# Reception and guide robot for hospital lobbies

**Who and why**
- Service-robot suppliers add their own registration software and place the robot in hospitals. It greets visitors, explains registration and leads them to a department.

**Volume and cost**
- 150 a year
- Works cost up to 8,000 euros; tooling up to 60,000 euros in all
- Maker: a small robot builder with no moulding presses and two assemblers

**Size**
- With arms down: up to 1.7 m high, 700 mm wide, 800 mm long
- Up to 75 kg

**Must fit**
- The supplier's 27 inch portrait touch screen: picture 336 x 598 mm, VESA 100
- The existing dock: contacts 78 and 130 mm above the floor, up to 30 mm off centre sideways, with an infrared beacon

**Use**
- 1 m/s ahead; an 8 hour shift at a mean draw of 90 W
- Ramps of 1:12, sills of 10 mm; stays parked on the ramp without power
- Stands a 15 degree tilt in any direction
- Stops before a stair edge
- Touch area between 500 and 1,300 mm high, for wheelchair users too
- Head turns 40 degrees each way and nods 10 degrees each way
- Arms point from hanging to level and carry nothing

**Safety**
- A child's pull of 20 N at an arm's tip moves the arm
- No finger trap between head and body (ISO 13854)
- Emergency stop to ISO 13850, 800 to 1,100 mm high
- Switched off, it can be pushed aside with 30 N

**Care**
- Wiped daily with mild detergent
- Battery, navigation computer and lidar come out with the robot standing, head and arms on

---

## What the lobby asks of the base

I size the base for the full 75 kg.

- **Ramp:** 75 x 9.81 / 12 = 61 N.
- **Tilt:** with battery and wheels low, I estimate the centre of mass at 450 mm. Fifteen degrees then needs support 450 x tan 15 = 121 mm out on every side.
- **Stairs:** the robot must see an edge further ahead than it takes to stop.

## Layouts weighed

| Choice | Option | At the limits | Result |
|---|---|---|---|
| Drive | Two sprung wheels amidships, six castors | Support 108 mm ahead or behind with the castor wheels turned inward: 13 degrees at most; turns about its middle | Chosen |
| | Two wheels ahead, one castor behind | Wheels fit no further than 100 mm ahead; support about 105 mm: 13 degrees | No steadier, and swings wider in a turn |
| Covers | Vacuum-formed | 21 tools at roughly 2,000 euros | Chosen |
| | Injection-moulded | The dome's mould alone would take most of the tooling money | Too dear |
| Arm drive | Worm gear with slip clutch | Holds the arm without current | Chosen |
| | Spur gears | Need a brake or constant current | More parts |
| Head turn | Motor beside a hollow sleeve | Leads pass through the middle | Chosen |
| | Motor on the axis | Leads must go round outside | Exposed wires |

## Keeping both drive wheels on the floor

Each wheel is a 24 V, 150 W hub motor with a 170 mm tyre, rated 5 N m and 12 N m peak. The ramp plus about 20 N of rolling drag needs (61 + 20) / 2 x 0.085 = 3.4 N m per wheel.

Fixed wheels would hang over a dip between the castors, so each axle block slides 10 mm up and down on two 12 mm guides. Two springs, 21 mm compressed at 3.6 N/mm, press it down with 152 N. With its own weight, each tyre bears about 195 N.

The wheel stands 47 mm outboard of the guides. That moment, 9.2 N m, puts about 80 N on each end of the two 57 mm bushes. Plain bushes would lose 4 x 80 x 0.15 = 48 N to friction, a third of the spring force, so I use linear ball bushes.

At a friction of 0.6 the tyres pull 234 N. A 50 mm castor needs 1.33 times its load to climb 10 mm, so the castors on the sill may carry 175 N between them. At 75 kg the front pair carries about half of 736 - 390 N, or 173 N, which leaves too little for the rolling drag.

Spring-applied brakes of 4 N m give 94 N at the floor. At 75 kg the robot stops from 1 m/s in 0.1 + 1 / (2 x 1.25) = 0.50 m. The drop sensors look 22 degrees down and see a straight edge 590 mm before the first castor.

They look out through a slot between drum and dome, 26 mm clear above the mid deck. The lidar uses the same slot ahead; a black band closes it behind and carries the rear sonars and the dock receiver.

## A spine for the screen

The covers carry no structure. Two 40 x 20 x 2 mm steel tubes lean back 7.6 degrees and carry the screen, computer, shoulders and neck. The robot tips before a push at 1.4 m passes about 125 N. At the tubes' foot that is 125 x 1.1 = 138 N m on 4,450 mm³, or 31 MPa; sideways, on 2,880 mm³, at most 48 MPa. S235 yields at 235 MPa.

The picture lies from 564 to 1,157 mm high.

## Head and arms that give way

| Axis | Needs | Has |
|---|---|---|
| Shoulder | 0.8 kg at 165 mm: 1.3 N m | 3.5 N m; slips at 5 |
| Nod | 1.6 kg, at most 120 mm off the axis: 1.9 N m | 3.5 N m; slips at 5 |
| Head turn | About 0.2 N m to accelerate | 0.7 x 72/24, less losses: 1.9 N m |

The masses are estimates. The arm's tip is 414 mm from its axis, so a hanging one yields at 5 / 0.414 = 12 N, and a level one lifts at 15 N. Pins end the travel.

Each shoulder shaft runs in two 15 x 28 x 7 bearings, 19 mm apart. A 100 N lean straight down on a hanging arm loads the outer one with about 550 N, and a child's 20 N sideways at the tip puts 20 x 414 / 19 = 436 N on each. Both are light loads for that size, whose static rating is about 2,200 N.

The neck cover is a ball about the nod axis, 132 mm across in a 135 mm throat, too close for a finger. Stops end the turn at 43 degrees and the nod at 11, which keeps chin and collar 25 mm apart even when a hand forces the head; at 50 and 16.5 degrees only 19 mm would be left.

## Pieces and processes at 150 a year

| Pieces | Material | Process and what it asks |
|---|---|---|
| Base, torso, head and arm covers | ABS, 1.7 to 3 mm | Vacuum forming: draft, rounded edges, openings routed afterwards; painted for wiping, save the soffit that closes the head |
| Visor | Acrylic | Formed, routed |
| Collar, charging panel, ear rings | Resin | Printed |
| Tongues, magnet posts, ear trims | PA12 | Powder printed |
| Bottom plate | Steel, 6.35 mm | Laser-cut, drilled, tapped |
| Decks, head plate, brackets | Aluminium 5052-H32 | Laser-cut, some folded |
| Torso frame | Steel S235 | Sawn, laser-cut, welded, powder coated |
| Axle blocks and caps, shoulder housings | Aluminium 6061-T6 | Milled in two clampings |
| Guides, shoulder shafts | Steel C45 | Turned; guides hardened and ground |
| Neck housing and sleeve | Aluminium 6061-T6 | Turned |
| Neck gear, pinion | Acetal, brass | Turned, hobbed |
| Charging contacts | Brass, nickel plated | Laser-cut |

Motors, castors, battery, computers, screen, sensors, bearings and fasteners are bought.

## Power, stop and leads

The 25.2 V, 40 Ah pack lies on the bottom plate. Its 56 cells of 5 Ah, 21 mm across and 70 mm long, lie in three layers in a case of 260 x 150 x 76 mm. One contact of the stop button takes the wheel driver's enable, and the other drops the relay that feeds all motors. The relay holds itself, so releasing the button starts nothing.

The harness climbs through 60 mm grommets in both decks and is clipped behind the screen. Head leads pass through the 20 mm neck bore, arm leads through the shoulder shafts.

## Building it and opening it

Wheel units, shoulders and neck spindle are built on the bench. The order is bottom plate, drum, band, top deck, dome, torso frame, drives, screen, torso covers, head, side panels, arms, back. Computer sled, lidar, skirt and battery follow.

For service:

- **Battery:** the charging panel is a door on two screws; two more free the tray.
- **Navigation computer, converter, lidar:** a hatch on four screws opens the dome. The sled has three screws, the lidar two thumb screws.
- **Torso:** the back slides off after four screws. A separate foot piece stays in the dome's mouth.

## Against the brief

- **Height, width:** met, 1,545 mm (about 4 mm more as the head nods) and 616 mm.
- **Length:** met, about 690 mm, or 705 mm with the chin up. The head overhangs the base behind, so it sweeps wider in a turn on the spot.
- **Mass:** estimated at 65 kg from its parts; to be weighed.
- **Screen, touch height:** met; the window is 336 x 598 mm, the plate VESA 100, and 564 to 1,157 mm lies within 500 to 1,300 mm.
- **Dock:** met; the contacts are 84 mm wide at the given heights, so 30 mm off centre still leaves 12 mm. Docking is to be tested.
- **Speed:** met on the level, 112 rpm on 170 mm tyres; before and on descents the stair edge allows only half of it. That falls short there: it needs stronger brakes, or the buyer's consent, which is still to be asked.
- **8 hours:** met at 90 W. The pack holds 1,008 Wh, and a tenth is kept for releasing the brakes. That leaves 907 / 90 = 10.1 h, and 8.1 h once the pack has aged to 80%; 30 Ah would give 7.6 h even when new. The mean draw is to be measured.
- **Ramp:** met. Driving up takes 3.4 N m of the 5 N m per wheel; parked, the brakes hold 94 N against 61 N.
- **10 mm sill:** missed at 75 kg by estimate, 173 x 1.33 + 20 = 250 N against 234 N of grip; at 65 kg it needs about 185 N. Larger castors or stronger drive springs must be worked out, then tested.
- **Tilt:** missed ahead and behind, 13 degrees at most by estimate once the castor wheels have turned inward. Sideways, 200 - 23 = 177 mm of support gives 21 degrees at most. A push of about 20 N at 1.4 m may already lift the far castors. The castors and the skirt must move outward, as far as a tilt sum with the drive springs asks, and the charging contacts with them, or the skirt meets the dock first. The model has neither these moves nor the scanner asked for below; both hold up its release.
- **Stair edge:** 0.50 m against 0.59 m on the level; to be tested. Looking 25 degrees down, the sensors would leave only 20 mm to spare; whatever the castors move out comes off the 90 mm there are now. At 1 m/s down a 1:12 ramp the brakes alone leave (94 - 61) / 75 = 0.44 m/s², and it would need over a metre. So before and on descents, which its map marks, the controller keeps to 0.5 m/s: 0.05 + 0.25 / 0.88 = 0.33 m. Astern it creeps at 0.1 m/s.
- **Head and arm travel:** met. The head turns 40 degrees and nods 10 each way; the arms reach 100.
- **Arm pull:** 15 N at worst by estimate, if the child pulls the way the arm swings; to be tested. Sideways, or against a stop pin, the arm does not give; the buyer must say whether that will do.
- **Finger gap:** at least 25 mm, even when a hand forces the head onto both stops; to be gauged. As 45 degrees of turn and 12 of nod leave just 25 mm, the stops stand at 43 and 11, and the controller's limits at 40 and 10.
- **Emergency stop:** height met, about 975 mm. The circuit is to be tested to ISO 13850; a yellow ring round the button, 60 mm across, is the background that the standard asks for.
- **Pushing aside:** about 20 N expected, while a hand holds the button that releases the brakes; to be tested. With a dead pack, the brakes need 24 V at the charging contacts. Left latched on a ramp, a button would let the robot run away, so this one works only while held, and sits at pushing height, about 885 mm up the back.
- **Wiping:** the covers are painted, but the printed arm loops and ear rings are not and must be sealed; to be tested.
- **Service access:** met.
- **Cost and tooling:** not costed, save the forming tools at roughly 42,000 euros. Formed covers, laser-cut plates and bought drives are chosen to keep both low. Before release all parts must be priced, and the hours added up to show that two assemblers can build 150 a year.

There is no contact bumper; the robot relies on its sensors. A visitor they miss is hit at 1 m/s, so a safety-rated scanner must cut off the wheel driver, but not the motor relay, or head and arms would stop whenever a visitor stands at the screen. Its room and price are to be worked out.

design.py (build123d, millimetres) builds the pieces and their assembly, and ends with product, the parts list, where each made piece names the folder of its shop programs. Its other words: bodies: what moves as one, the first standing still; joins: how the copies of a body hold; joints: a tree, each at 0 in the pose drawn; stops: copies that meet at the end of a range; couples: gears, screws, belts and cables; rolls: how it runs on the floor; springs: their two ends; cables: drawn only; order: each copy with the way it comes from, and how far; show: about six seconds of the product at work; along: threaded on before the wire is fixed; yearly: how many are made in a year; spec: the ratings, loads, sizes and flows of such a product; drives: what moves each axis; tools: tool points with their payload. Part 1 of 5:

FILE: design.py
"""Hospital reception and guide robot. X forward, Y left, Z up; the origin is on the floor between the drive wheels."""

import math
from functools import cache

from build123d import *


UP = (Align.CENTER, Align.CENTER, Align.MIN)
DOWN = (Align.CENTER, Align.CENTER, Align.MAX)
SIDES = (-1, 1)  # right, left
CLEAR = {3: 3.4, 4: 4.5, 5: 5.5, 6: 6.6}  # clearance holes
PITCH = {3: 0.5, 4: 0.7, 5: 0.8, 6: 1}
BOND, SEAM = 0.15, 0.8  # glue line, gap between shells
SEAT, PRESS = 0.01, 0.03  # a k5 bearing seat over its size; a dowel's hole under its size
THIN, LIGHT, SHEET, PLATE, DECK, BAR, BLOCK = 1.52, 1.9, 3.04, 4.76, 6.35, 9.53, 12.7  # stock thicknesses
WALL, HEAD_WALL, ARM_WALL, PANEL_WALL = 3, 2.5, 2.5, 2


def corners(x, y, at=(0, 0)):
    return [(at[0] + i * x, at[1] + j * y) for i in SIDES for j in SIDES]


def circle(r, count, start=0):
    return [(r * math.cos(math.radians(start + 360 * k / count)), r * math.sin(math.radians(start + 360 * k / count))) for k in range(count)]


# Base shells. A row is one level of a skin: height, rear end, front end, half width, fullness (2 is an ellipse; behind and ahead, if they differ).
SKIRT_Z, DRUM_Z, SLOT_Z, DOME_Z, DOME_TOP, SKIRT_EDGE, DRUM_EDGE = 24, 90, 227, 258, 500, 9, 6
SKIRT_ROWS = [(10, -247, 247, 237, 2.25), (24, -258, 258, 248, 2.25), (45, -271, 271, 261, 2.25), (67, -279, 279, 269, 2.25), (90, -282, 282, 272, 2.25), (104, -283, 283, 273, 2.25)]
DRUM_ROWS = [(40, -284, 284, 274, 2.25), (240, -279, 279, 269, 2.25)]
DOME_ROWS = [(240, -283, 283, 273, 2.25), (280, -274, 266, 269, (2.25, 2.35)), (320, -256, 228, 261, (2.35, 2.7)), (360, -228, 180, 250, (2.55, 3.3)), (400, -189, 130, 235, (2.8, 3.5)),
             (440, -136, 92, 216, (3.1, 3.2)), (470, -84, 70, 197, 3.1), (495, -28, 60, 172, 3), (510, 8, 56, 152, 3)]
DOME_MOUTH = [(134.2, -204.4, 13), (134.2, 204.4, 13), (108, 205.4, 0), (-30.6, 199.8, 37), (-30.6, -199.8, 37), (108, -205.4, 0)]  # x, y, corner radius
HATCH = Rot(0, -45, 0)  # the hatch in the dome's back is drawn square to its slope: x up the slope, z outward
HATCH_LINE = [(22, 0, 400), (48, -152, 24), (268, -68, 20), (268, 68, 20), (48, 152, 24)]  # a flush white lid with a hairline seam
HATCH_SCREWS = {"lower": (62, 132, 120), "upper": (255, 56, 0)}  # x and y of each pair, and the way that its tongues point
HATCH_TONGUE = (26, 20)  # between its centres, and across
INSERT_D, INSERT_L, INSERT_HOLE = 5, 6, 4.96  # heat-set insert M4
DRUM_MOUTH, DRUM_SCREWS = 460, circle(246, 6, 30)
SONAR_Y, SONAR_Z, SONAR_D, SONAR_PITCH = (-152, 0, 152), 162, 16, 27
CHARGE_LINE = [(-250, -88, 0), (-285, -88, 4), (-291, -58, 100), (-291, 58, 100), (-285, 88, 4), (-250, 88, 0)]
CHARGE_X, CHARGE_Z, CHARGE_H = -291, 121, 132
CHARGE_WALL, CHARGE_RIB = 3, 42
DOOR_HALF, DOOR_LOW, DOOR_HIGH, DOOR_HOOK = 79, 56.5, 176, 3.5  # the charging panel is the door to the battery and the fuses
DOOR_LINE = [(x, y, 10) for x, y in ((-290, -DOOR_HALF), (-252, -DOOR_HALF), (-252, DOOR_HALF), (-290, DOOR_HALF))]
SILL_X, HORN_X, SILL_Z, DOOR_SINK = -259, -282, 65, 2.2
DOOR_SCREWS, SILL_SCREWS = [(s * 52, SILL_Z) for s in SIDES], [(-241, s * 42) for s in SIDES]
CONTACT_Z, CONTACT_W, CONTACT_H, CONTACT_STUD = (78, 130), 84, 15, 28
CONTACT_BUSH, CONTACT_FLANGE = (7, 4.2), (11, 1.5)  # across and bore; across and thick
SWITCH_Z, SWITCH_D, SWITCH_HOLE = 440, 19, 19.5
BAND_R, BAND_ARC, BAND_TAB, BAND_TAB_H, BAND_TABS = 257, 190, 12, 4, (-80, 0, 80)
PORT_Z, REAR_SONARS, RECEIVER_AT, RECEIVER_D = 246, (-18, 18), 0, 12  # the band's ports, in degrees from the rear: two sonars, the dock receiver
DROP_PORT, DROP_PORT_Z = (14, 26), 255

# Chassis
WHEEL_D, WHEEL_W, TRACK, AXLE_D, AXLE_FLAT, TRAVEL = 170, 46, 400, 16, 13, 10
AXLE_Z = WHEEL_D / 2
FLOOR_Z, FLOOR_D = 70, 510
FLOOR_TOP = FLOOR_Z + DECK
BRAKE_D, BRAKE_L = 76, 22
CASTORS, CASTOR_PITCH, CASTOR_SWING = corners(131, 163) + [(s * 200, 0) for s in SIDES], 48, 51  # as far out as the skirt allows: they bear 250 N, and the drive wheels 195 N each
CASTOR_SCREWS = [p for at in CASTORS for p in corners(CASTOR_PITCH / 2, CASTOR_PITCH / 2, at)]
GUIDE_X, GUIDE_Y, GUIDE_D, GUIDE_L, GUIDE_SEAT = 45, 153, 12, 128, 8
BUSH_D, BUSH_L, BUSH_LIP = 21, 57, 13  # linear ball bush LM12LUU
CARRIER_L, CARRIER_W, CARRIER_H, CAP_L, CAP_H, CAP_GAP, CAP_SCREW = 120, 36, 60, 46, 15, 0.5, 16
CARRIER_R, CAP_R = 8, 4
CARRIER_Z, BRIDGE_Z = FLOOR_TOP + TRAVEL, FLOOR_TOP + GUIDE_L
SPRING_WIRE, SPRING_D, SPRING_COILS, SPRING_FREE = 2, 18, 11, 79  # 76 N each as fitted: the tyres grip with 234 N, and the front castor needs 165 N for a 10 mm sill
SPRING_L = BRIDGE_Z - CARRIER_Z - CARRIER_H
POSTS, POST_D, POST_SEAT = corners(140, 105), 20, 10
MID_TOP, DECK_Z, DECK_D = SLOT_Z + PLATE, 274, 520
DECK_TOP, BAND_H = DECK_Z + DECK, DECK_Z - MID_TOP - 0.4
SKIRT_SCREWS = corners(170, 92)
DROP_SENSORS, DROP_R, DROP_Z, DROP_DIP = (-132, -30, 30, 132), 250, 259, 22  # degrees from ahead; they look out through the slot, and meet the floor 891 from the middle
DROP_D, DROP_NOSE, DROP_TAIL = 12, 15, 30
DROP_NOTCH, DROP_NOTCH_R, DROP_LEG, DROP_FOOT, DROP_SCREWS = 26, 186, 22, (13, 50), [(253, s * 19) for s in SIDES]
BATTERY_X, BATTERY_L, BATTERY_W, BATTERY_H = 20, 260, 150, 76
BATTERY_SCREWS = corners(105, 60)  # from the battery's middle
TRAY_NECK, TRAY_FOOT, TRAY_SCREWS = 40, 59.5, [(s * 25, SILL_Z) for s in SIDES]
KEEPER_X, KEEPER_H, KEEPER_SCREWS = 162, 8, [(170, 0), (183, 0)]
STANDOFF, BOARD_T, BOARD_EDGE = 10, 1.6, 5
POWER_BOARD, JOINT_BOARD, POWER_AT = (110, 124), (110, 90), (-150, 0)  # the power board hangs under the mid deck, behind the door
POWER_PLUGS = {"battery": (-36, 34), "wheels": (-36, -36), "charge": (42, 34), "converter": (47, 14), "joints": (47, -18), "switch": (-40, 14), "stop": (-40, -2), "signals": (-49, 0),
               "release": (-36, -54), "enable": (-22, -54), "right brake": (14, -54), "left brake": (26, -54)}
JOINT_PLUGS = {"left shoulder": (-33, 35), "nod": (-11, 35), "turn": (11, 35), "right shoulder": (33, 35), "power": (-38, -36), "usb": (53, -12),
               **{lamp: (11 * k - 20, -36) for k, lamp in enumerate(("left cord", "left arm", "left ear", "right ear", "right arm", "right cord"))}}
DRIVER_AT, DRIVER_SIZE = (100, 0), (90, 130, 32)  # hangs under the mid deck
CONVERTER_AT, CONVERTER_SIZE = (-165, -80), (60, 74, 30)  # its sockets face the right
NAVIGATOR_AT, NAVIGATOR_SIZE = (-165, 31), (100, 130, 36)
SLED_HALF, SLED_SCREWS, SLED_TOP = [(-100, 114, 8), (-218, 114, 10), (-238, 56, 10)], [(-229, -42), (-229, 42), (-107, -10)], DECK_TOP + DECK  # both units ride on a sled under the hatch
EAR = 7  # the units' mounting ears stand out twice this
LIDAR_X, LIDAR_PITCH, LIDAR_W = 178, 56, 70
HANGER_W, HANGER_T, HANGER_SLIDE, HANGER_SCREWS = 112, 4, 18, [(LIDAR_X, s * 46) for s in SIDES]
HARNESS_AT, HARNESS_D = (-30, 0), 60
FOOT_BOLTS = corners(51, 112, (56, 0))
LEDGE_Y, LEDGE_SCREW, LEDGE_T = 162, 11, 4

# Torso, in the frame of its face: x out of the screen, z up along it, from the middle of the depth window.
LEAN = 7.6
FACE = Location((127, 0, 515), (0, -LEAN, 0))
TORSO_HALF, TORSO_DRAFT = 204, 2.5
PARTING, TORSO_FOOT, BACK_FOOT, BACK_Z, CAP_Z = -32, -150, -120, 4, 716
FRONT_EDGE, BACK_EDGE, CAP_EDGE = 12, 36, 14
FRONT_LINE = [(-17, -172, 0), (0, -45, 300), (0, 706, 72), (-100, 762, 0)]  # x, z, corner radius
BACK_LINE = [(-156, -172, 0), (-160, 190, 1500), (-243, 580, 400), (-314, 698, 45), (-314, 740, 0)]
CAP_LINE = [(0, 640, 0), (0, 706, 72), (-100, 762, 280), (-308, 792, 46), (-315, 700, 0)]
CAP_MOUTH = [(-50, -70, 12), (-50, 70, 12), (-250, 70, 12), (-250, -70, 12)]
SCREEN_W, SCREEN_H, SCREEN_Z, RECESS, BEVEL = 336, 598, 350, 4, 8
DEPTH_W, DEPTH_H, MIC_W, MIC_H, MIC_Z = 84, 24, 116, 9, 690
STOP_Z, STOP_HOLE, REAR_EYE_Z, EYE_D = 494, 22.5, 745, 13
RELEASE_Z = 400  # the brake release, at pushing height
STOP_PLATE, STOP_RING = (300, 70), (60, 30.5, THIN)
GRILLE_Z, GRILLE_HOLE, GRILLE_PITCH, GRILLE_COUNT = 84, 5, 7, (10, 7)
PANEL_H, PANEL_EDGE, PANEL_DRAFT, PANEL_GAP = 16, 4, 4, 0.4
PANEL_LINE = [(-5, -72, 14), (-2, 200, 3000), (-3, 560, 900), (-14, 694, 110), (-112, 770, 220), (-292, 794, 38), (-296, 700, 110), (-225, 604, 300), (-100, 520, 160), (-66, 280, 900), (-56, -52, 14)]
FLANK_LINE = [(0, -52, 0), (0, 794, 0), (*PANEL_LINE[5][:2], 0), *PANEL_LINE[6:10], (*PANEL_LINE[10][:2], 0)]  # the back ends under the panel's rear edge
FLANK_LAP, FLANK_GAP, FLANK_FACE = 4, 0.2, SHEET - WALL - PANEL_GAP  # the back under the panel, and to the flank plate; that plate's face from the panel's rim
BACK_SCREW_Y, BACK_SCREW_Z, TONGUE_W = 110, {"foot": 15, "cap": 700}, 40
TONGUE_LINES = {"foot": [(-160, -28, 0), (-151, -28, 0), (-144, 6, 4), (-144, 25, 2), (-160, 25, 0)], "cap": [(-320, 690, 0), (-298, 690, 2), (-298, 712, 4), (-305, 750, 0), (-320, 750, 0)]}
STRIP_LINE = [(-14, -32, 7), (-12, 200, 2500), (-13, 450, 600), (-54, 612, 9), (-88, 598, 9), (-36, 440, 600), (-33, 200, 2500), (-34, -32, 7)]
STRIP_T = 3
TAPE_LINE = [(-24, -22, 0), (-22.5, 200, 2500), (-24.5, 445, 600), (-67, 594, 0)]
LAMP_WIRE, PANEL_CLIPS, CLIP_HOLE = (-78, 621), [(-44, 40), (-48, 380), (-70, 690), (-230, 680)], 6

# Torso frame
TUBE_X, TUBE_Y, TUBE_DEEP, TUBE_WIDE, TUBE_WALL, TUBE_R, TUBE_TOP = -68, 168, 40, 20, 2, 3, 640
TUBE_FRONT, TUBE_IN, TUBE_OUT = TUBE_X + TUBE_DEEP / 2, TUBE_Y - TUBE_WIDE / 2, TUBE_Y + TUBE_WIDE / 2
FOOT_LINE = [(-10, -130, 8), (50, -130, 8), (58, -186, 6), (121, -186, 6), (121, 186, 6), (58, 186, 6), (50, 130, 8), (-10, 130, 8), (-10, 52, 8), (8, 34, 8), (8, -34, 8), (-10, -52, 8)]
TUBE_FOOT = (DECK_TOP + DECK - FACE.position.Z - TUBE_X * math.sin(math.radians(LEAN))) / math.cos(math.radians(LEAN))
CROSS_HALF, CROSS_H, SENSOR_H, COMPUTER_Z, VESA = 168, 124, 44, 485, 100
COMPUTER_Y, COMPUTER_SIZE, JOINT_BOARD_Y = -68, (104, 140, 34), 85
LUG_Z, LUG_SCREWS, LUG_THREAD, LUG_ACCESS = (-40, 110, 300, 520), (-22, -42), 9, 10
SCREEN_RIM, SCREEN_T, SCREEN_BOSS, GASKET_W, GASKET_T = 11, 31, 5, 6, 3
RISER_Y, RISER_Z, RISER_SCREW = 112, (0, 300), 13  # where the harness is clipped to the cross plates
BRACKET_Z, BRACKET_W, BAFFLE_GAP, SPEAKER_W, SPEAKER_CUT, SPEAKER_PITCH = 30, 144, 5.5, 66, 61, 53
SPEAKER_BOX, BOX_WALL, BOX_R, BOX_FOOT, BOX_DRAFT = (140, 92, 70), 2.5, 18, 8, 4  # 0.7 litres
SPEAKER_SEAL, SEAL_W, SEAL_T = 76, 8, 8  # the square inside the foam, and its section
CAMERA_AT, CAMERA_DIP, CAMERA_DEEP, CAMERA_SCREW, MOUNT_Z = (-11, 9), 25, 25, 30, -8  # the depth camera looks 25 degrees below level, and sees the floor from 210 ahead of the drum
CHEEK_Y = TUBE_IN - SHEET
NECK_PLATE_Z = 1210
NECK_PLATE_TOP = NECK_PLATE_Z + PLATE
CAP_BRACKET_W, CAP_BRACKET_PITCH, CAP_BRACKET_Y, CAP_BRACKET_Z = 50, 30, 47, 18  # its screws, from the cap's wall and from the neck plate
CHEEK_LINE = [(-8, 1045, 6), (-20, 1140, 20), (-66, NECK_PLATE_Z, 0), (-180, NECK_PLATE_Z, 0), (-156, 1100, 12), (-36, 1045, 12)]  # upright frame, like the sizes below

# Collar and neck
COLLAR_LINE = [(-18, 1215, 0), (-20, 1252, 7), (-88, 1277, 160), (-228, 1272, 8), (-232, 1215, 0)]
COLLAR_FLOOR, COLLAR_WALL, COLLAR_EDGE, COLLAR_EYE_Z, COLLAR_EYE_D = 1270, 1.6, 5, 1243, 7  # the floor is a round seat under the neck
WELL_Z = 1263
WELL_LINE = [(-10, 1245, 0), (-50, WELL_Z, 12), (-250, WELL_Z, 0), (-250, 1200, 0), (-10, 1200, 0)]
COLLAR_PLAN = [(-10, -119, 0), (-10, 119, 0), (-110, 119, 300), (-240, 92, 0), (-240, -92, 0), (-110, -119, 300)]
WELL_PLAN = [(0, -92, 0), (0, 92, 0), (-145, 92, 150), (-260, 68, 0), (-260, -68, 0), (-145, -92, 150)]
NECK_X, NOD_Z, NECK_D, NECK_BALL, NECK_FOOT, NECK_WALL = -132, 1324, 118, 132, 1274, 2  # the neck swells into a ball about the nod axis
NECK_TOP, NECK_RIM = NECK_FOOT + NECK_WALL, 8  # the yoke's seat; the cover's rim over the nod axis
NECK_BEARING, NECK_SPAN, NECK_SCREWS = (30, 42, 7), 40, circle(30, 4, 45)
COLLAR_SCREWS = [circle(50, 1, s * angle)[0] for angle in (54.5, 135) for s in SIDES]  # the two front posts stop the neck at 43 degrees
TURN_PIN, TURN_PIN_Z, TURN_PIN_TIP = (8, 40), 1252, 52.5
SLEEVE_D, SLEEVE_HEAD, SLEEVE_SEAT, SLEEVE_PILOT, SLEEVE_BORE, SLEEVE_SCREWS = 44, 68, 62, 24, 20, corners(26, 8)
MODULE, GEAR_TEETH, PINION_TEETH, GEAR_FACE, GEAR_Z, HUB_H, BACKLASH = 1, 72, 24, 10, 1224, 9, 0.12
PINION_Y = MODULE * (GEAR_TEETH + PINION_TEETH) / 2
GEAR_TOP = GEAR_Z + GEAR_FACE + HUB_H
YOKE_IN, YOKE_W, LINK_Y, LINK_W, LINK_TOP, LINK_SCREW = 27, 72, 33, 28, 56, 8
NOD_PIN, NOD_PIN_R, NOD_STOP = (6, 16), 24, 11

# Head, from a point over the nod axis. Its rim falls toward the face.
HEAD_RISE = 37
NOD = Pos(NECK_X, 0, NOD_Z)
HEAD = NOD * Pos(0, 0, HEAD_RISE)
RIM_Z, RIM_TILT, CROWN_TOP, CHIN_FLOOR = 74, 3.3, 162, -53
RIM = Location((0, 0, RIM_Z), (0, RIM_TILT, 0))
CROWN_ROWS = [(44, -284, 151, 154, (1.9, 2.9)), (74, -270, 149, 152, (1.9, 2.9)), (96, -246, 146, 149, (1.9, 2.9)), (120, -212, 137, 140, (1.9, 2.8)), (143, -172, 117, 122, (1.9, 2.6)),
              (162, -128, 87, 96, (2, 2.4)), (175, -86, 52, 65, (2, 2.2)), (182, -48, 20, 34, 2), (184, -22, -6, 8, 2)]
CHIN_ROWS = [(-62, -52, 52, 52, 2), (-53, -77, 76, 74, (2, 2.2)), (-37, -110, 96, 98, (2, 2.4)), (-15, -147, 109, 117, (2, 2.7)), (13, -188, 114, 130, (1.95, 2.9)), (45, -224, 118, 137, (1.9, 3)),
             (74, -248, 121, 140, (1.9, 3)), (100, -260, 124, 142, (1.9, 3)), (126, -266, 127, 144, (1.9, 3))]
BROW_LINE = [(-150, -10, 0), (150, -10, 0), (150, -8, 0), (0, 62, 250), (-150, -8, 0)]  # y, z over the rim
VISOR_LINE = [(-108, 2, 24), (108, 2, 24), (117, 82, 4), (0, 134, 240), (-117, 82, 4)]  # y, z
BAND_LINE = [(-290, 44, 0), (-58, 6, 26), (-56, 76, 22), (-290, 89, 0)]  # x, z
TRIM, BAND_WALL, INLAY = 1.4, 2, 1.7  # walls of visor and ears, rear band, arm inlay
EAR_X, EAR_Z, EAR_R, EAR_RING, EAR_H, BEZEL_W, BEZEL_H = 8, 46, 50, 16, 4, 6, 2.4
EAR_TAPE, EAR_TAPE_H, EAR_LEAD = 6, 1.2, 5
THROAT_D = NECK_BALL + 3  # the gap to the neck stays under 4 through the whole nod, too narrow for a finger
FACE_HOLE = [(-76, -50, 11), (76, -50, 11), (76, 30, 0), (-76, 30, 0)]  # y, z over the rim
HEAD_PLATE_TOP, DISPLAY_X, DISPLAY_SCREWS = LINK_TOP + SHEET, 82, [(-50, 34), (50, 34)]
SOFFIT_T, SOFFIT_GAP, SOFFIT_LIP, SOFFIT_R = 2.5, 0.5, 4, 1
VISOR_NOTCH = [(40, 119, 6), (95, 119, 6), (115, 92, 70), (126, 52, 100)]  # half of the soffit's opening round the visor
CROWN_POSTS, HEAD_BLOCK_SCREWS = [(-75, 0), (28, -56), (28, 56)], [(-54, 106), (-36, 106)]
CREST_X, CREST_EDGE, CREST_PEG, CREST_PITCH, MAGNET_D, MAGNET_H = -15, 1, 8, 48, 10, 3

# Arm: x along it from the shoulder axis, z outward from its parting. A row is the height and the size of one level.
SHOULDER_X, SHOULDER_Z, ARM_Y, ARM_POSE = -130, 1155, 246, {-1: 11, 1: 19}
ARM_BACK, ARM_TIP, ARM_HALF, ARM_WIDEST, ARM_TAPER, ARM_BOW = 84, 414, 83, 20, 0.2, 17
ARM_ROWS = [(-36, 1.04), (-22, 1.026), (-10, 1.013), (0, 1), (10, 0.978), (20, 0.925), (29, 0.82), (37, 0.65), (42.5, 0.45), (45.5, 0.25), (46.6, 0.06)]
LOOP_R, LOOP_TIP_R, LOOP_LONG, LOOP_W, LOOP_BULGE = 68, 29, 240, 13, 7
INLAY_INSET = LOOP_W + 0.3
ARM_BOSS_D, ARM_BOSS_Y, ARM_RIM = 128, 219, 1  # the shell's rim stands proud round the inner face
ARM_BEARING, ARM_SCREWS, ARM_HOLE, JIG_HOLES = (15, 28, 7), circle(11, 4, 45), 42, circle(45, 2, 90)
SPIGOT_D, ARM_PLATE_D, ARM_PLATE_Y = 34, 114, ARM_BOSS_Y + ARM_WALL
INLAY_MAGNETS, MAGNET_Z = (80, 200), 53  # x of each pair, and z where they meet
ARM_PIN, ARM_PINS, DOG_R, DOG_X = (6, 24), [circle(19.5, 1, 180 - s * 40)[0] for s in SIDES], 23, (-3, 6)  # the flange's dogs meet the pin 2.5 degrees past each end of the range
FLANGE_Y, FLANGE_D, FLANGE_T, PILOT_D, HOUSING_T, SERVO_SPACER = 191, 32, 6, 14, 26, 25
SERVO_SCREWS, SERVO_SHAFT, KEY_W, KEY_TOP, KEYWAY_TOP = corners(24, 15, (-11, 0)), 8, 3, 5.2, 5.4  # key DIN 6885 3 x 3
SERVO_Y, SHAFT_BORE = CHEEK_Y - SERVO_SPACER, SERVO_SHAFT + 0.02


def rounded(line, closed=True):
    """A run of lines with its corners rounded: (x, y, radius) each."""
    spots, path = [Vector(*c[:2]) for c in line], []
    for k, here in enumerate(spots):
        radius = line[k][2]
        if not radius:
            path.append([here])
            continue
        a, b = (spots[k - 1] - here).normalized(), (spots[(k + 1) % len(spots)] - here).normalized()
        half = math.acos(a.dot(b)) / 2
        path.append([here + a * (radius / math.tan(half)), here + (a + b).normalized() * (radius / math.sin(half) - radius), here + b * (radius / math.tan(half))])
    edges = []
    for here, after in zip(path, path[1:] + path[:1] * closed):
        if len(here) == 3:
            edges.append(Edge.make_three_point_arc(*here))
        edges.append(Edge.make_line(here[-1], after[0]))
    return Wire(edges)


def shape(line, grow=0):
    """The flat face inside such a run, grown or shrunk all round."""
    wire = rounded(line)
    face = Face(wire.offset_2d(grow, Kind.INTERSECTION) if grow else wire)
    return face if face.normal_at().Z > 0 else -face


def ring(points):
    return Wire([Edge.make_spline(points, periodic=True, parameters=list(range(len(points) + 1)))])


def plan(rear, front, half, full, widest=None, count=40):
    """Points round an oval that is widest at that x; full may differ (behind, ahead)."""
    widest, points = (rear + front) / 2 if widest is None else widest, []
    for k in range(count):
        c, s = math.cos(2 * math.pi * k / count), math.sin(2 * math.pi * k / count)
        n = full[c > 0] if isinstance(full, tuple) else full
        r = (abs(c) ** n + abs(s) ** n) ** (-1 / n)
        points.append((widest + r * c * (front - widest if c > 0 else widest - rear), r * s * half))
    return points


def skin(levels, depth=0, steps=16):
    """A smooth solid through levels of points that rise one above the other, or the solid that far under its surface (above it, if negative)."""
    count, run, rings = len(levels[0]), [0], []
    for low, high in zip(levels, levels[1:]):
        run.append(run[-1] + sum(map(math.dist, low, high)) / count)
    ribs = [Edge.make_spline([level[k] for level in levels], parameters=run).geom_adaptor() for k in range(count)]
    for i in range(steps + 1):
        at = run[-1] * i / steps
        points = [Vector(rib.Value(at)) for rib in ribs]
        round_ways = [(points[(k + 1) % count] - points[k - 1]) * 8 - (points[(k + 2) % count] - points[k - 2]) for k in range(count)]
        points = [p - way.cross(Vector(rib.DN(at, 1))).normalized() * depth for p, way, rib in zip(points, round_ways, ribs)]
        if i in (0, steps):  # flat ends
            points = [Vector(p.X, p.Y, sum(q.Z for q in points) / count) for p in points]
        rings.append(ring(points))
    return Solid.make_loft(rings)


def slab(z0, z1):
    return Solid.make_box(2000, 2000, z1 - z0, Plane((-1000, -1000, z0)))


def across(face, y0, y1):
    """A side view (x, z) drawn out from y0 to y1."""
    return Solid.extrude(Plane.XZ.offset(-y0) * face, (0, y1 - y0, 0))


def along(face, x0, x1):
    """A front view (y, z) drawn out from x0 to x1."""
    return Solid.extrude(Plane.YZ.offset(x0) * face, (x1 - x0, 0, 0))


def upright(face, z0, z1):
    return Solid.extrude(Pos(0, 0, z0) * face, (0, 0, z1 - z0))


@cache
def base_skin(name, depth=0):
    return skin([[(x, y, z) for x, y in plan(*row)] for z, *row in {"skirt": SKIRT_ROWS, "drum": DRUM_ROWS, "dome": DOME_ROWS}[name]], depth, 14)


@cache
def head_skin(name, depth=0):
    """The levels near the rim lean with it."""
    rows, levels = {"crown": CROWN_ROWS, "chin": CHIN_ROWS}[name], []
    for z, rear, front, half, full in rows:
        lean = math.tan(math.radians(RIM_TILT)) * max(0, 1 - abs(z - RIM_Z) / (CROWN_TOP - RIM_Z if z > RIM_Z else RIM_Z - CHIN_FLOOR))
        lean *= z not in (rows[0][0], rows[-1][0])
        levels.append([(x, y, z - x * lean) for x, y in plan(rear, front, half, full, min(0, front - half) if z > CROWN_TOP - 5 else 0, 48)])
    return skin(levels, depth, 18)


def bow(x):
    """The arm's parting bows outward between its ends."""
    return ARM_BOW * (1 - ((2 * x + ARM_BACK - ARM_TIP) / (ARM_BACK + ARM_TIP)) ** 2)


def arm_plan(size=1, middle=40):
    points = plan(-ARM_BACK, ARM_TIP, ARM_HALF, (2.15, 2.2), ARM_WIDEST, 48)
    return [(middle + (x - middle) * size, y * size * (1 - ARM_TAPER * max(0, x - ARM_WIDEST) / (ARM_TIP - ARM_WIDEST))) for x, y in points]


@cache
def arm_skin(depth=0):
    return skin([[(x, y, z + (bow(x) * min(1, (z + 36) / 30) if size > 0.1 else bow(40))) for x, y in arm_plan(size)] for z, size in ARM_ROWS], depth, 24)


def flanks(depth, way, lean=0):
    """What lies between the torso's flanks, which narrow from the parting forward (way 1) or back (-1), and by lean above the cap's seam."""
    reach, rings = 400, []
    for z in (-300, 900):
        wide = TORSO_HALF - depth - (z - CAP_Z) * math.tan(math.radians(lean))
        near, far = (wide + k * math.tan(math.radians(TORSO_DRAFT)) for k in (40, -reach))
        rings.append(Wire.make_polygon([(PARTING - 40 * way, -near, z), (PARTING + reach * way, -far, z), (PARTING + reach * way, far, z), (PARTING - 40 * way, near, z)]))
    return Solid.make_loft(rings, ruled=True)


@cache
def torso_body(name, depth=0):
    """The front, back or cap as a solid that runs on past its rims, that far under the skin."""
    line, closing, way, edge = {"front": (FRONT_LINE, [(-100, -172, 0)], 1, FRONT_EDGE), "back": (BACK_LINE, [(0, 766, 0), (0, -185, 0)], -1, BACK_EDGE),
                                "cap": (CAP_LINE, [(-315, 640, 0)], -1, CAP_EDGE)}[name]
    side = rounded(line, closed=False)
    with BuildPart() as body:
        add(across(shape(line + closing, -depth), -300, 300))
        add(flanks(depth, way, TORSO_DRAFT * (name == "cap")), mode=Mode.INTERSECT)
        rims = [e for e in body.edges() if abs((e @ 0).Y - (e @ 1).Y) < 100 and abs(side.distance_to(Vector((e @ 0.5).X, (e @ 0.5).Z)) - depth) < 0.05]
        fillet(rims, edge - depth)
    return body.part.solid()


def spot(body, start, way):
    """The plane that touches a skin where a line from inside leaves it: z outward, y upward."""
    point, normal = max(body.find_intersection_points(Axis(start, way)), key=lambda hit: hit[0].dot(Vector(way)))
    return Plane(point, Vector(0, 0, 1).cross(normal), normal)


def flank(side, x, z, out=0):
    """The plane on a flank of the torso's front or back, at x and z of the face's frame."""
    slope = math.tan(math.radians(TORSO_DRAFT)) * (1 if x > PARTING else -1)
    return Plane((x, side * (TORSO_HALF - slope * (x - PARTING)), z), (1, -side * slope, 0), (slope, side, 0)).offset(out)


def panel_place(side):
    """A side panel lies on the back's flank; its own x and z are the face's."""
    return Location((PARTING, side * (TORSO_HALF + PANEL_GAP), 0), (0, 0, side * TORSO_DRAFT)) * Pos(-PARTING, 0, 0)


def ribbon(middle, wide):
    """The flat face of that width along a run of lines and arcs."""
    ends = [[middle @ t + Vector(0, 0, 1).cross(middle % t) * (s * wide / 2) for s in SIDES] for t in (0, 1)]
    sides = []
    for s in SIDES:
        for edge in middle.edges():
            points = [edge @ t + Vector(0, 0, 1).cross(edge % t) * (s * wide / 2) for t in (0, 0.5, 1)]
            sides.append(Edge.make_line(points[0], points[2]) if edge.geom_type == GeomType.LINE else Edge.make_three_point_arc(*points))
    return Face(Wire(sides + [Edge.make_line(*end) for end in ends]))


def folded(line, thickness, radius):
    """The section of bent sheet along a middle line (x, y), with that radius inside its bends."""
    return ribbon(rounded([(*p, (radius + thickness / 2) * (0 < k < len(line) - 1)) for k, p in enumerate(line)], closed=False), thickness)


def turned(outline):
    """A solid of revolution about z from (diameter, z) corners."""
    return Solid.revolve(Face(Wire.make_polygon([(d / 2, 0, z) for d, z in outline])), 360, Axis.Z)


def tapped(size, depth):
    """A blind thread from z = 0 downward, with its core hole and the drill's point."""
    core, end = size - PITCH[size], depth + 3 * PITCH[size]
    return turned([(0, 1), (size, 1), (size, -depth), (core, -depth), (core, -end), (0, -end - core / 2 * math.tan(math.radians(31)))])


def bores(d, points, plane=Plane.XY, reach=40):
    """Cutters for through holes at points of a plane."""
    return [plane * Solid.make_cylinder(d / 2, 2 * reach, Plane((*p, -reach))) for p in points]


def keyed(reach):
    """The cutter for a servo shaft's bore, with its keyway toward +y."""
    return bores(SHAFT_BORE, [(0, 0)], reach=reach)[0] + Solid.make_box(KEY_W, KEYWAY_TOP, 2 * reach, Plane((-KEY_W / 2, 0, -reach)))


def ears(size, at=(0, 0)):
    """Where the four screws of a cased unit stand."""
    return corners(size[0] / 2 - 12, size[1] / 2 + EAR, at)


def board_screws(size, at=(0, 0)):
    return corners(size[0] / 2 - BOARD_EDGE, size[1] / 2 - BOARD_EDGE, at)


# Shells: the large ones are vacuum-formed ABS, routed and painted; small trims are printed


@cache
def pan(name, depth=0):
    """The skirt, closed below, or the drum, closed above, that far under the skin."""
    with BuildPart() as body:
        add(base_skin(name, depth))
        add(slab(SKIRT_Z + depth, 300) if name == "skirt" else slab(0, SLOT_Z - depth), mode=Mode.INTERSECT)
        fillet(body.faces().filter_by(GeomType.PLANE).sort_by(Axis.Z)[0 if name == "skirt" else -1].edges(), (SKIRT_EDGE if name == "skirt" else DRUM_EDGE) - depth)
    return body.part.solid()


def wheel_window(side):
    return Pos(0, side * TRACK / 2) * shape([(-76, -28, 12), (76, -28, 12), (76, 28, 12), (-76, 28, 12)])


def doorway():
    return upright(shape(DOOR_LINE), DOOR_LOW, DOOR_HIGH)


def make_skirt():
    with BuildPart() as skirt:
        add(pan("skirt"))
        add(pan("skirt", WALL), mode=Mode.SUBTRACT)
        add(slab(0, DRUM_Z), mode=Mode.INTERSECT)
        add([upright(wheel_window(s), 0, 60) for s in SIDES], mode=Mode.SUBTRACT)
        add(bores(2 * CASTOR_SWING, CASTORS, reach=60) + bores(CLEAR[5], SKIRT_SCREWS), mode=Mode.SUBTRACT)
        add(doorway(), mode=Mode.SUBTRACT)
    return skirt.part


@cache
def sonar_places():
    return [spot(base_skin("drum"), (0, y, SONAR_Z), (1, 0, 0)) for y in SONAR_Y]


def make_drum():
    with BuildPart() as drum:
        add(pan("drum"))
        add(pan("drum", WALL), mode=Mode.SUBTRACT)
        add(slab(DRUM_Z + SEAM, 300), mode=Mode.INTERSECT)
        add(bores(DRUM_MOUTH, [(0, 0)], Plane.XY.offset(SLOT_Z)) + bores(CLEAR[4], DRUM_SCREWS, Plane.XY.offset(SLOT_Z), 8), mode=Mode.SUBTRACT)
        for place in sonar_places():
            add(bores(SONAR_D, [(0, s * SONAR_PITCH / 2) for s in SIDES], place, 8), mode=Mode.SUBTRACT)
        add(doorway(), mode=Mode.SUBTRACT)
    return drum.part


@cache
def switch_place():
    return spot(base_skin("dome"), (0, 0, SWITCH_Z), (-1, 0, 0))


@cache
def dome_body(depth=0):
    return (base_skin("dome", depth) & slab(0, DOME_TOP - depth)).solid()


def make_dome():
    with BuildPart() as dome:
        add(dome_body())
        add(dome_body(WALL), mode=Mode.SUBTRACT)
        add(slab(DOME_Z, 600), mode=Mode.INTERSECT)
        add(upright(shape(DOME_MOUTH), DOME_Z + 40, 600), mode=Mode.SUBTRACT)
        add(HATCH * hatch_prism(), mode=Mode.SUBTRACT)
    return dome.part


def hatch_prism(grow=0):
    return upright(shape(HATCH_LINE, grow), 340, 450)


@cache
def hatch_body(depth=0):
    return HATCH.inverse() * dome_body(depth)


@cache
def hatch_screw_place(end, side):
    """z outward, x along the screw's tongue."""
    x, y, turn = HATCH_SCREWS[end]
    place, aim = spot(hatch_body(), (x, side * y, 340), (0, 0, 1)), Vector(*circle(1, 1, side * turn)[0])
    return Plane(place.origin, aim - place.z_dir * aim.dot(place.z_dir), place.z_dir)


def hatch_screw_places():
    return [hatch_screw_place(end, s) for end in HATCH_SCREWS for s in SIDES]


def hatch_holes():
    """Each hole in the hatch: its plane and diameter."""
    return [(Plane(HATCH.inverse() * switch_place().location), SWITCH_HOLE)] + [(place, CLEAR[4]) for place in hatch_screw_places()]


def make_hatch():
    """The way to the navigation computer, the converter and the lidar."""
    with BuildPart() as hatch:
        add(hatch_body())
        add(hatch_prism(-SEAM), mode=Mode.INTERSECT)
        add(hatch_body(WALL), mode=Mode.SUBTRACT)
        add([bore for place, d in hatch_holes() for bore in bores(d, [(0, 0)], place, 10)], mode=Mode.SUBTRACT)
    return hatch.part


def insert_hole(place):
    """The cutter for a heat-set insert behind a shell's wall."""
    return bores(INSERT_HOLE, [(0, 0)], place, WALL + INSERT_L + 1.5)[0]


def hatch_tongue(end):
    """Bonded inside the dome, it reaches under the hatch and takes one of its screws.."""
    with BuildPart() as block:
        with BuildSketch():
            with Locations((HATCH_TONGUE[0] / 2, 0)):
                SlotCenterToCenter(*HATCH_TONGUE)
        extrude(amount=-WALL - INSERT_L - 1)
        add(hatch_screw_place(end, 1).location.inverse() * hatch_body(WALL + BOND), mode=Mode.INTERSECT)
        split(bisect_by=Plane.XZ)
        mirror(about=Plane.XZ)  # one piece for both sides
        add(insert_hole(Plane.XY), mode=Mode.SUBTRACT)
    return block.part


def make_lower_hatch_tongue():
    return hatch_tongue("lower")


def make_upper_hatch_tongue():
    return hatch_tongue("upper")


def make_dome_ledge():
    """Bonded inside the dome."""
    inside = base_skin("dome", WALL + BOND)
    with BuildPart() as ledge:
        with Locations((0, LEDGE_Y - 10, DECK_TOP)):
            Box(40, 130, LEDGE_T, align=(Align.CENTER, Align.MIN, Align.MIN))
        with Locations((0, 258, DECK_TOP)):
            Box(40, 20, 20, align=(Align.CENTER, Align.MIN, Align.MIN))
        add(inside, mode=Mode.INTERSECT)
        split(bisect_by=Plane.YZ)
        mirror(about=Plane.YZ)  # one piece for both sides
        with BuildSketch(Plane.YZ):
            Polygon((LEDGE_Y + 10, DECK_TOP + 1), (259, DECK_TOP + 1), (259, DECK_TOP + 16), align=None)
        extrude(amount=1.2, both=True)
        add(bores(CLEAR[4], [(s * LEDGE_SCREW, LEDGE_Y) for s in SIDES], Plane.XY.offset(DECK_TOP)), mode=Mode.SUBTRACT)
    return ledge.part


CONTACT_STUDS = [(s * CONTACT_STUD, z) for z in CONTACT_Z for s in SIDES]


def make_charging_panel():
    """Hooked behind the drum's wall above, and screwed to the sill below."""
    back, face = base_skin("drum", -BOND), Plane.YZ.offset(CHARGE_X)
    wall = spot(base_skin("drum", WALL), (0, 0, DOOR_HIGH), (-1, 0, 0)).origin.X + 0.4
    under, over, tip = DOOR_HIGH - 3.5, DOOR_HIGH - 0.3, DOOR_HIGH + DOOR_HOOK
    with BuildPart() as panel:
        add(upright(shape(CHARGE_LINE), CHARGE_Z - CHARGE_H / 2, CHARGE_Z + CHARGE_H / 2))
        add(upright(shape(CHARGE_LINE, -CHARGE_WALL), CHARGE_Z - CHARGE_H / 2 + PANEL_WALL, CHARGE_Z + CHARGE_H / 2 - PANEL_WALL), mode=Mode.SUBTRACT)
        with Locations(*[(CHARGE_X + 1, s * CHARGE_RIB, CHARGE_Z) for s in SIDES]):  # ribs take the dock's push to the drum
            Box(20, CHARGE_WALL, CHARGE_H - 2, align=(Align.MIN, Align.CENTER, Align.CENTER))
        add(back, mode=Mode.SUBTRACT)
        hook = [(CHARGE_X + 1, under), (wall + 3, under), (wall + 3, tip), (wall + 1, tip), (wall, tip - 1), (wall, over), (CHARGE_X + 1, over)]
        add(across(shape([(*p, 0) for p in hook]), -15, 15))
        with BuildSketch(face.offset(1)):
            with Locations(*DOOR_SCREWS):
                Circle(6)
        extrude(amount=HORN_X - CHARGE_X - 1)
        add(bores(CLEAR[4], DOOR_SCREWS, face, 12) + bores(8.4, DOOR_SCREWS, face, DOOR_SINK), mode=Mode.SUBTRACT)
        add(bores(CONTACT_BUSH[0] + 0.4, CONTACT_STUDS, face, 4), mode=Mode.SUBTRACT)
    return panel.part


def make_contact():
    with BuildPart() as contact:
        with BuildSketch():
            RectangleRounded(CONTACT_W, CONTACT_H, 4)
        extrude(amount=SHEET)
        add(bores(4, [(s * CONTACT_STUD, 0) for s in SIDES]), mode=Mode.SUBTRACT)  # for clinch studs
    return contact.part


CONTACT_BUSH_L = CHARGE_WALL + CONTACT_FLANGE[1]
CONTACT_BUSH_LINE = [(CONTACT_BUSH[0], 0), (CONTACT_BUSH[0], CHARGE_WALL), (CONTACT_FLANGE[0], CHARGE_WALL), (CONTACT_FLANGE[0], CONTACT_BUSH_L)]


def make_contact_bush():
    """Carries the current and the nut's pull through the panel, so that no plastic lies in the joint.."""
    return revolved([(CONTACT_BUSH[1], 0), *CONTACT_BUSH_LINE, (CONTACT_BUSH[1], CONTACT_BUSH_L)])


def band_arc(r0, r1, middle, span):
    a = [math.radians(180 + middle + k * span / 2) for k in (-1, 0, 1)]
    inner, outer = ([(r * math.cos(t), r * math.sin(t)) for t in a] for r in (r0, r1))
    return Face(Wire([Edge.make_three_point_arc(*inner), Edge.make_line(inner[2], outer[2]), Edge.make_three_point_arc(*outer), Edge.make_line(outer[0], inner[0])]))


def band_place(angle, z):
    """On the band's outside, that many degrees from the rear: z outward, y upward."""
    return Plane(Rot(0, 0, 180 + angle) * Location(Plane.YZ.offset(BAND_R)) * Pos(0, z))


def band_ports():
    """Each opening in the band: its angle, its height over the mid deck and its outline."""
    half = math.degrees(math.asin(SONAR_PITCH / 2 / (BAND_R - THIN / 2)))
    holes = [(a + s * half, SONAR_D) for a in REAR_SONARS for s in SIDES] + [(RECEIVER_AT, RECEIVER_D)]
    with BuildSketch() as slot:
        SlotOverall(*DROP_PORT[::-1], rotation=90)
    return [(a, PORT_Z - MID_TOP, Face(Wire.make_circle(d / 2))) for a, d in holes] + [(a % 360 - 180, DROP_PORT_Z - MID_TOP, slot.face()) for a in DROP_SENSORS if abs(a) > 90]


def make_band():
    """Closes the slot behind and at the sides, and carries what looks astern; the lidar looks out ahead. Its tabs stand in the mid deck."""
    with BuildPart() as band:
        add(upright(band_arc(BAND_R - THIN, BAND_R, 0, BAND_ARC), 0, BAND_H))
        add([upright(band_arc(BAND_R - THIN, BAND_R, a, math.degrees(BAND_TAB / BAND_R)), -BAND_TAB_H, 0) for a in BAND_TABS])
        add([band_place(a, z) * upright(outline, -4, 4) for a, z, outline in band_ports()], mode=Mode.SUBTRACT)
    return band.part


def screen_recess(depth):
    """The bevelled recess round the screen, as it lies that far under the skin."""
    rim = BEVEL + depth * math.tan(math.atan2(RECESS, BEVEL) / 2)
    levels = [(1 - depth, rim + BEVEL / RECESS), (-RECESS - depth, rim - BEVEL)]
    return Solid.make_loft([Plane.YZ.offset(x) * rounded([(y, z, 4 + grow) for y, z in window_line(SCREEN_W + 4 + 2 * grow, SCREEN_H + 4 + 2 * grow, SCREEN_Z)]) for x, grow in levels], ruled=True)


def window_line(wide, high, z):
    return [(-wide / 2, z - high / 2), (wide / 2, z - high / 2), (wide / 2, z + high / 2), (-wide / 2, z + high / 2)]


def front_windows():
    return {"screen": shape([(*p, 3.5) for p in window_line(SCREEN_W, SCREEN_H, SCREEN_Z)]), "depth camera": shape([(*p, DEPTH_H / 2 - 0.5) for p in window_line(DEPTH_W, DEPTH_H, 0)]),
            "microphones": shape([(*p, MIC_H / 2 - 0.5) for p in window_line(MIC_W, MIC_H, MIC_Z)])}


@cache
def front_body(depth=0):
    return (torso_body("front", depth) - screen_recess(depth)).solid()


def shell_screw_places(x, heights=LUG_Z):
    return [flank(s, x, z) for s in SIDES for z in heights]


def make_torso_front():
    with BuildPart() as front:
        add(front_body())
        add(front_body(WALL), mode=Mode.SUBTRACT)
        split(bisect_by=Plane.YZ.offset(PARTING + SEAM / 2))
        split(bisect_by=Plane.XY.offset(TORSO_FOOT))
        add([along(window, -20, 10) for window in front_windows().values()], mode=Mode.SUBTRACT)
        for place in shell_screw_places(LUG_SCREWS[0]):  # under the side panels
            add(bores(CLEAR[4], [(0, 0)], place, 6), mode=Mode.SUBTRACT)
    return front.part


def make_depth_window():
    with BuildPart() as window:
        with BuildSketch():
            RectangleRounded(DEPTH_W - BOND, DEPTH_H - BOND, DEPTH_H / 2 - 0.5 - BOND / 2)
        extrude(amount=WALL)
    return window.part


@cache
def stop_place():
    return spot(torso_body("back"), (-100, 0, STOP_Z), (-1, 0, 0))


@cache
def release_place():
    return spot(torso_body("back"), (-100, 0, RELEASE_Z), (-1, 0, 0))


def grille():
    across_count, up_count = GRILLE_COUNT
    return [((i - (across_count - 1) / 2) * GRILLE_PITCH, GRILLE_Z + (j - (up_count - 1) / 2) * GRILLE_PITCH) for j in range(up_count) for i in range(across_count)]


def clip_place(side, x, z):
    """On a flank plate, under that spot of a side panel."""
    return Plane(panel_place(side) * Plane((x, side * FLANK_FACE, z), (1, 0, 0), (0, side, 0)).location)


@cache
def back_screw_place(end, y=0):
    return spot(torso_body("back"), (-100, y, BACK_SCREW_Z[end]), (-1, 0, 0))


def back_screw_places():
    return [back_screw_place(end, s * BACK_SCREW_Y) for end in BACK_SCREW_Z for s in SIDES]


def back_shell(z0, z1):
    return (torso_body("back") - torso_body("back", WALL)).split(Plane.YZ.offset(PARTING - SEAM / 2), Keep.BOTTOM) & slab(z0, z1)


def make_torso_foot():
    """Stays in the dome's mouth when the back is drawn off. Its seam is"""
    with BuildPart() as foot:
        add(back_shell(BACK_FOOT, BACK_Z - SEAM))
        add([bore for place in shell_screw_places(LUG_SCREWS[1], LUG_Z[:1]) for bore in bores(CLEAR[4], [(0, 0)], place, 6)], mode=Mode.SUBTRACT)
    return foot.part


def make_torso_back():
    """The service cover: four screws free it, and it slides off rearward, with arms, side panels and head left on."""
    with BuildPart() as back:
        add(back_shell(BACK_Z, CAP_Z - SEAM / 2))
        add(across(shape(FLANK_LINE, -FLANK_LAP), -300, 300), mode=Mode.SUBTRACT)
        add(bores(STOP_HOLE, [(0, 0)], stop_place(), 8) + bores(SWITCH_HOLE, [(0, 0)], release_place(), 8) + bores(GRILLE_HOLE, grille(), Plane.YZ.offset(-160), 12), mode=Mode.SUBTRACT)
        add([bore for place in back_screw_places() for bore in bores(CLEAR[4], [(0, 0)], place, 6)], mode=Mode.SUBTRACT)
    return back.part


def tongue(end):
    """Bonded inside the foot or the cap, it reaches behind the back and takes one of its screws.."""
    with BuildPart() as block:
        add(across(shape(TONGUE_LINES[end]), -TONGUE_W / 2, TONGUE_W / 2))
        add(slab(BACK_FOOT, CAP_Z) - torso_body("back", WALL + BOND), mode=Mode.SUBTRACT)
        if end == "cap":
            add(torso_body("cap", WALL + BOND), mode=Mode.INTERSECT)
        add(insert_hole(back_screw_place(end)), mode=Mode.SUBTRACT)
    return block.part


def make_foot_tongue():
    return tongue("foot")


def make_cap_tongue():
    return tongue("cap")


def make_flank_plate():
    """Stays on the lugs under a side panel: it holds the panel's clips, and the back's edge butts on it.."""
    with BuildSketch() as outline:
        add(shape(FLANK_LINE, -FLANK_LAP - FLANK_GAP))
        with Locations((PARTING - SEAM / 2, BACK_Z)):
            Rectangle(400, CAP_Z - SEAM / 2 - BACK_Z, align=(Align.MAX, Align.MIN), mode=Mode.INTERSECT)
    return plate(outline.face(), SHEET, (CLEAR[4], [(LUG_SCREWS[1], z) for z in LUG_Z[1:]]), (ARM_HOLE, [panel_arm_hole()]), (CLIP_HOLE, PANEL_CLIPS), (LEAD_HOLE, [LAMP_WIRE]))


@cache
def rear_eye_place():
    return spot(torso_body("cap"), (-100, 0, REAR_EYE_Z), (-1, 0, 0))


@cache
def cap_wall(side):
    """The inside of the cap's flank at its bracket's screws, in the upright frame."""
    return spot(FACE * torso_body("cap", WALL), (NECK_X, 0, NECK_PLATE_TOP + CAP_BRACKET_Z), (0, side, 0))


def cap_screw_places():
    """On the cap's flanks, under the side panels.."""
    return [Plane(FACE.inverse() * cap_wall(s).location * Pos(end * CAP_BRACKET_PITCH / 2, 0, WALL)) for s in SIDES for end in SIDES]

def make_shoulder_cap():
    """The upper back."""
    with BuildPart() as cap:
        add(torso_body("cap"))
        add(torso_body("cap", WALL), mode=Mode.SUBTRACT)
        split(bisect_by=Plane.YZ.offset(PARTING - SEAM / 2), keep=Keep.BOTTOM)
        split(bisect_by=Plane.XY.offset(CAP_Z + SEAM / 2))
        add([upright(shape(CAP_MOUTH), CAP_Z + 5, 900), *bores(EYE_D, [(0, 0)], rear_eye_place(), 8)], mode=Mode.SUBTRACT)
        add([bore for place in cap_screw_places() for bore in bores(CLEAR[4], [(0, 0)], place, 6)], mode=Mode.SUBTRACT)
    return cap.part


@cache
def panel_body(depth=0):
    """The left side panel as a solid, its rim on y = 0."""
    lean = math.tan(math.radians(PANEL_DRAFT))
    with BuildPart() as body:
        add(Solid.make_loft([Plane.XZ.offset(-y) * shape(PANEL_LINE, -depth - y * lean).outer_wire() for y in (-4 - depth, PANEL_H - depth)], ruled=True))
        fillet(body.faces().sort_by(Axis.Y)[-1].edges(), PANEL_EDGE - depth)
    return body.part.solid()


def panel_arm_hole():
    x, _, z = (panel_place(1).inverse() * FACE.inverse() * Pos(SHOULDER_X, ARM_BOSS_Y - 6, SHOULDER_Z)).position
    return round(x), round(z)


def make_left_panel():
    with BuildPart() as panel:
        add(panel_body())
        add(panel_body(PANEL_WALL), mode=Mode.SUBTRACT)
        split(bisect_by=Plane.XZ, keep=Keep.BOTTOM)
        add([across(shape(STRIP_LINE), PANEL_H - 5, PANEL_H + 5), *bores(ARM_HOLE, [panel_arm_hole()], Plane.XZ)], mode=Mode.SUBTRACT)
    return panel.part


def make_right_panel():
    with BuildPart() as panel:
        add(make_left_panel().mirror(Plane.XZ))
    return panel.part


def make_light_strip():
    with BuildPart() as strip:
        with BuildSketch():
            add(shape(STRIP_LINE, -BOND / 2))
        extrude(amount=STRIP_T)
    return strip.part


@cache
def collar_body(depth):
    """Two rounded rims with a well between them, and the neck's seat in the well."""
    side = across(shape(COLLAR_LINE, -depth), -200, 200)
    with BuildPart() as body:
        add(side & upright(shape(COLLAR_PLAN, -depth), 1200, 1300))
        add(upright(shape(WELL_PLAN, depth), 1200, 1300), mode=Mode.SUBTRACT)
        fillet([e for e in body.edges() if abs((e % 0.5).Y) < 0.5 and (e @ 0.5).Z > 1220 and rounded(COLLAR_LINE).distance_to(Vector((e @ 0.5).X, (e @ 0.5).Z)) < depth + 0.05], COLLAR_EDGE - depth)
        add(side & across(shape(WELL_LINE, -depth), -200, 200) & upright(shape(WELL_PLAN, 2 * COLLAR_EDGE), 1200, 1300))
        with Locations((NECK_X, 0, COLLAR_FLOOR - depth)):
            Cylinder(NECK_D / 2 - depth, 20, align=DOWN)
    return body.part.solid()


@cache
def collar_eye_place():
    return spot(collar_body(0), (-40, 0, COLLAR_EYE_Z), (1, 0, 0))


def make_collar():
    outside, room, seat, eye = collar_body(0), collar_body(COLLAR_WALL), FACE * Pos(0, 0, BOND) * torso_body("cap"), collar_eye_place()
    with BuildPart() as collar:
        add(outside)
        add(room, mode=Mode.SUBTRACT)
        add(seat, mode=Mode.SUBTRACT)
        floor = Plane((NECK_X, 0, COLLAR_FLOOR))
        add(bores(SLEEVE_HEAD + 4, [(0, 0)], floor, 4) + bores(COLLAR_SPIGOT[0] + 0.4, COLLAR_SCREWS, floor, 4) + bores(COLLAR_EYE_D, [(0, 0)], eye, 4), mode=Mode.SUBTRACT)
    return collar.part


@cache
def neck_body(depth=0):
    """From the nod axis: a drum that swells into a ball, and runs on past its rim."""
    ball, waist, floor, top, draft = NECK_BALL / 2 - depth, NECK_D / 2 - depth, NECK_FOOT - NOD_Z + depth, NECK_RIM + 8, math.tan(math.radians(1.5))
    low = -math.sqrt(ball ** 2 - waist ** 2)
    with BuildPart() as body:
        with BuildSketch(Plane.XZ) as half:
            with BuildLine():
                Polyline((waist, low), (waist - (low - floor) * draft, floor), (0, floor), (0, top), (ball + top * draft, top), (ball, 0))
                RadiusArc((ball, 0), (waist, low), ball)
            make_face()
            fillet([v for v in half.vertices() if v.X > 1 and v.Y < floor + 0.1], 5 - depth)
            fillet([v for v in half.vertices() if abs(v.Y - low) < 0.1], 8 + depth)
        revolve(axis=Axis.Z)
    return body.part.solid()


def make_neck_cover():
    """Its floor is shut in between the sleeve's shoulder and the yoke, and bears none of their load."""
    outside, room = neck_body(), neck_body(NECK_WALL)
    with BuildPart() as cover:
        add(outside)
        add(room, mode=Mode.SUBTRACT)
        split(bisect_by=Plane.XY.offset(NECK_RIM), keep=Keep.BOTTOM)
        add(bores(SLEEVE_SEAT + 0.4, [(0, 0)], reach=60), mode=Mode.SUBTRACT)
    return cover.part


# Head. The crown and the chin are drawn about their rim.


@cache
def head_body(name, depth=0):
    levels = slab(0, CROWN_TOP - depth) if name == "crown" else slab(CHIN_FLOOR + depth, 200)
    return (RIM.inverse() * (head_skin(name, depth) & levels)).solid()


CROWN_FLAT = Plane(RIM.inverse() * Pos(0, 0, CROWN_TOP))
CREST_PEGS = [(CREST_X + s * CREST_PITCH / 2, 0) for s in SIDES]


def make_crown():
    with BuildPart() as crown:
        add(head_body("crown"))
        add(head_body("crown", HEAD_WALL), mode=Mode.SUBTRACT)
        split(bisect_by=Plane.XY)
        add(along(shape(BROW_LINE), 20, 200), mode=Mode.SUBTRACT)
        add(bores(CLEAR[4], CROWN_POSTS, CROWN_FLAT, 6) + bores(CREST_PEG, CREST_PEGS, CROWN_FLAT, 6), mode=Mode.SUBTRACT)  # under the crest
    return crown.part


def over_rim(high):
    """What lies more than that over the crown's lower edge, which rises in the brow."""
    (half, low, _), (_, peak, _) = BROW_LINE[2:4]
    foot = half * peak / (peak - low)
    arch = [(-half, low, 0), (half, low, 0), (half, 0, 0), (foot, 0, 10), BROW_LINE[3], (-foot, 0, 10), (-half, 0, 0)]
    return slab(high, 200) - along(shape(arch, high), 0, 200)


@cache
def soffit_body(depth=0):
    """What lies over the soffit's underside, that far in: it follows the crown's lower edge, and dips into the chin."""
    lip = RIM.inverse() * head_skin("chin", HEAD_WALL + SOFFIT_GAP + depth)
    with BuildPart() as body:
        add(over_rim(SOFFIT_GAP + depth))
        add(lip & slab(depth - 3 * SOFFIT_LIP, 100))
    return body.part.solid()


@cache
def soffit_outline(count=160):
    """The plan of the crown's inside, at the soffit's top."""
    room = RIM.inverse() * head_skin("crown", HEAD_WALL + BOND) & over_rim(SOFFIT_GAP + SOFFIT_T)
    edge = Wire([e for e in room.faces().filter_by(GeomType.BSPLINE).edges() if e.bounding_box().max.Z < 50])
    return Face(ring([(p.X, p.Y, 0) for p in edge.positions([k / count for k in range(count)])]))


def visor_notch():
    return shape([(x, -y, r) for x, y, r in VISOR_NOTCH] + VISOR_NOTCH[::-1])


def make_soffit():
    """Bonded into the crown's rim, it closes the head: its lip stands inside the chin, and its front runs round the visor.."""
    with BuildPart() as soffit:
        add(soffit_body())
        fillet([e for e in soffit.faces().filter_by(GeomType.BSPLINE).edges() if e.bounding_box().min.Z > 0], SOFFIT_R)
        add(upright(soffit_outline(), -SOFFIT_LIP, 50), mode=Mode.INTERSECT)
        add(soffit_body(SOFFIT_T), mode=Mode.SUBTRACT)
        add(upright(visor_notch(), -20, 60), mode=Mode.SUBTRACT)
    return soffit.part


def crest_outline():
    """Trimmed where its edge is still that high, so that it ends in no feather."""
    level = (head_skin("crown") & slab(CROWN_TOP + CREST_EDGE, 300)).faces().filter_by(GeomType.PLANE).sort_by(Axis.Z)[0]
    return Face(ring([(p.X, p.Y, 0) for p in level.outer_wire().positions([k / 100 for k in range(100)])]))


def make_crest():
    with BuildPart() as crest:
        add(head_skin("crown"))
        add(head_skin("crown", PANEL_WALL), mode=Mode.SUBTRACT)
        add(upright(crest_outline(), CROWN_TOP + BOND, 300), mode=Mode.INTERSECT)
    return crest.part


def make_crest_block():
    """Bonded under the crest: its pegs stand in the crown, and its magnet meets the crown's.."""
    under, peg = CROWN_TOP + MAGNET_H + 1, CREST_PEG - 0.5
    with BuildPart() as block:
        with BuildSketch(Plane.XY.offset(under)):
            with Locations((CREST_X, 0)):
                SlotCenterToCenter(CREST_PITCH, MAGNET_D + 5)
        extrude(amount=30)
        add(head_skin("crown", PANEL_WALL + BOND), mode=Mode.INTERSECT)
        add([Pos(*p) * turned([(0, under), (peg, under), (peg, CROWN_TOP - 4), (peg - 2, CROWN_TOP - 6), (0, CROWN_TOP - 6)]) for p in CREST_PEGS])
        with Locations((CREST_X, 0, CROWN_TOP + 2 * MAGNET_H)):
            Cylinder(MAGNET_D / 2 + 0.2, MAGNET_H, align=DOWN, mode=Mode.SUBTRACT)
    return block.part
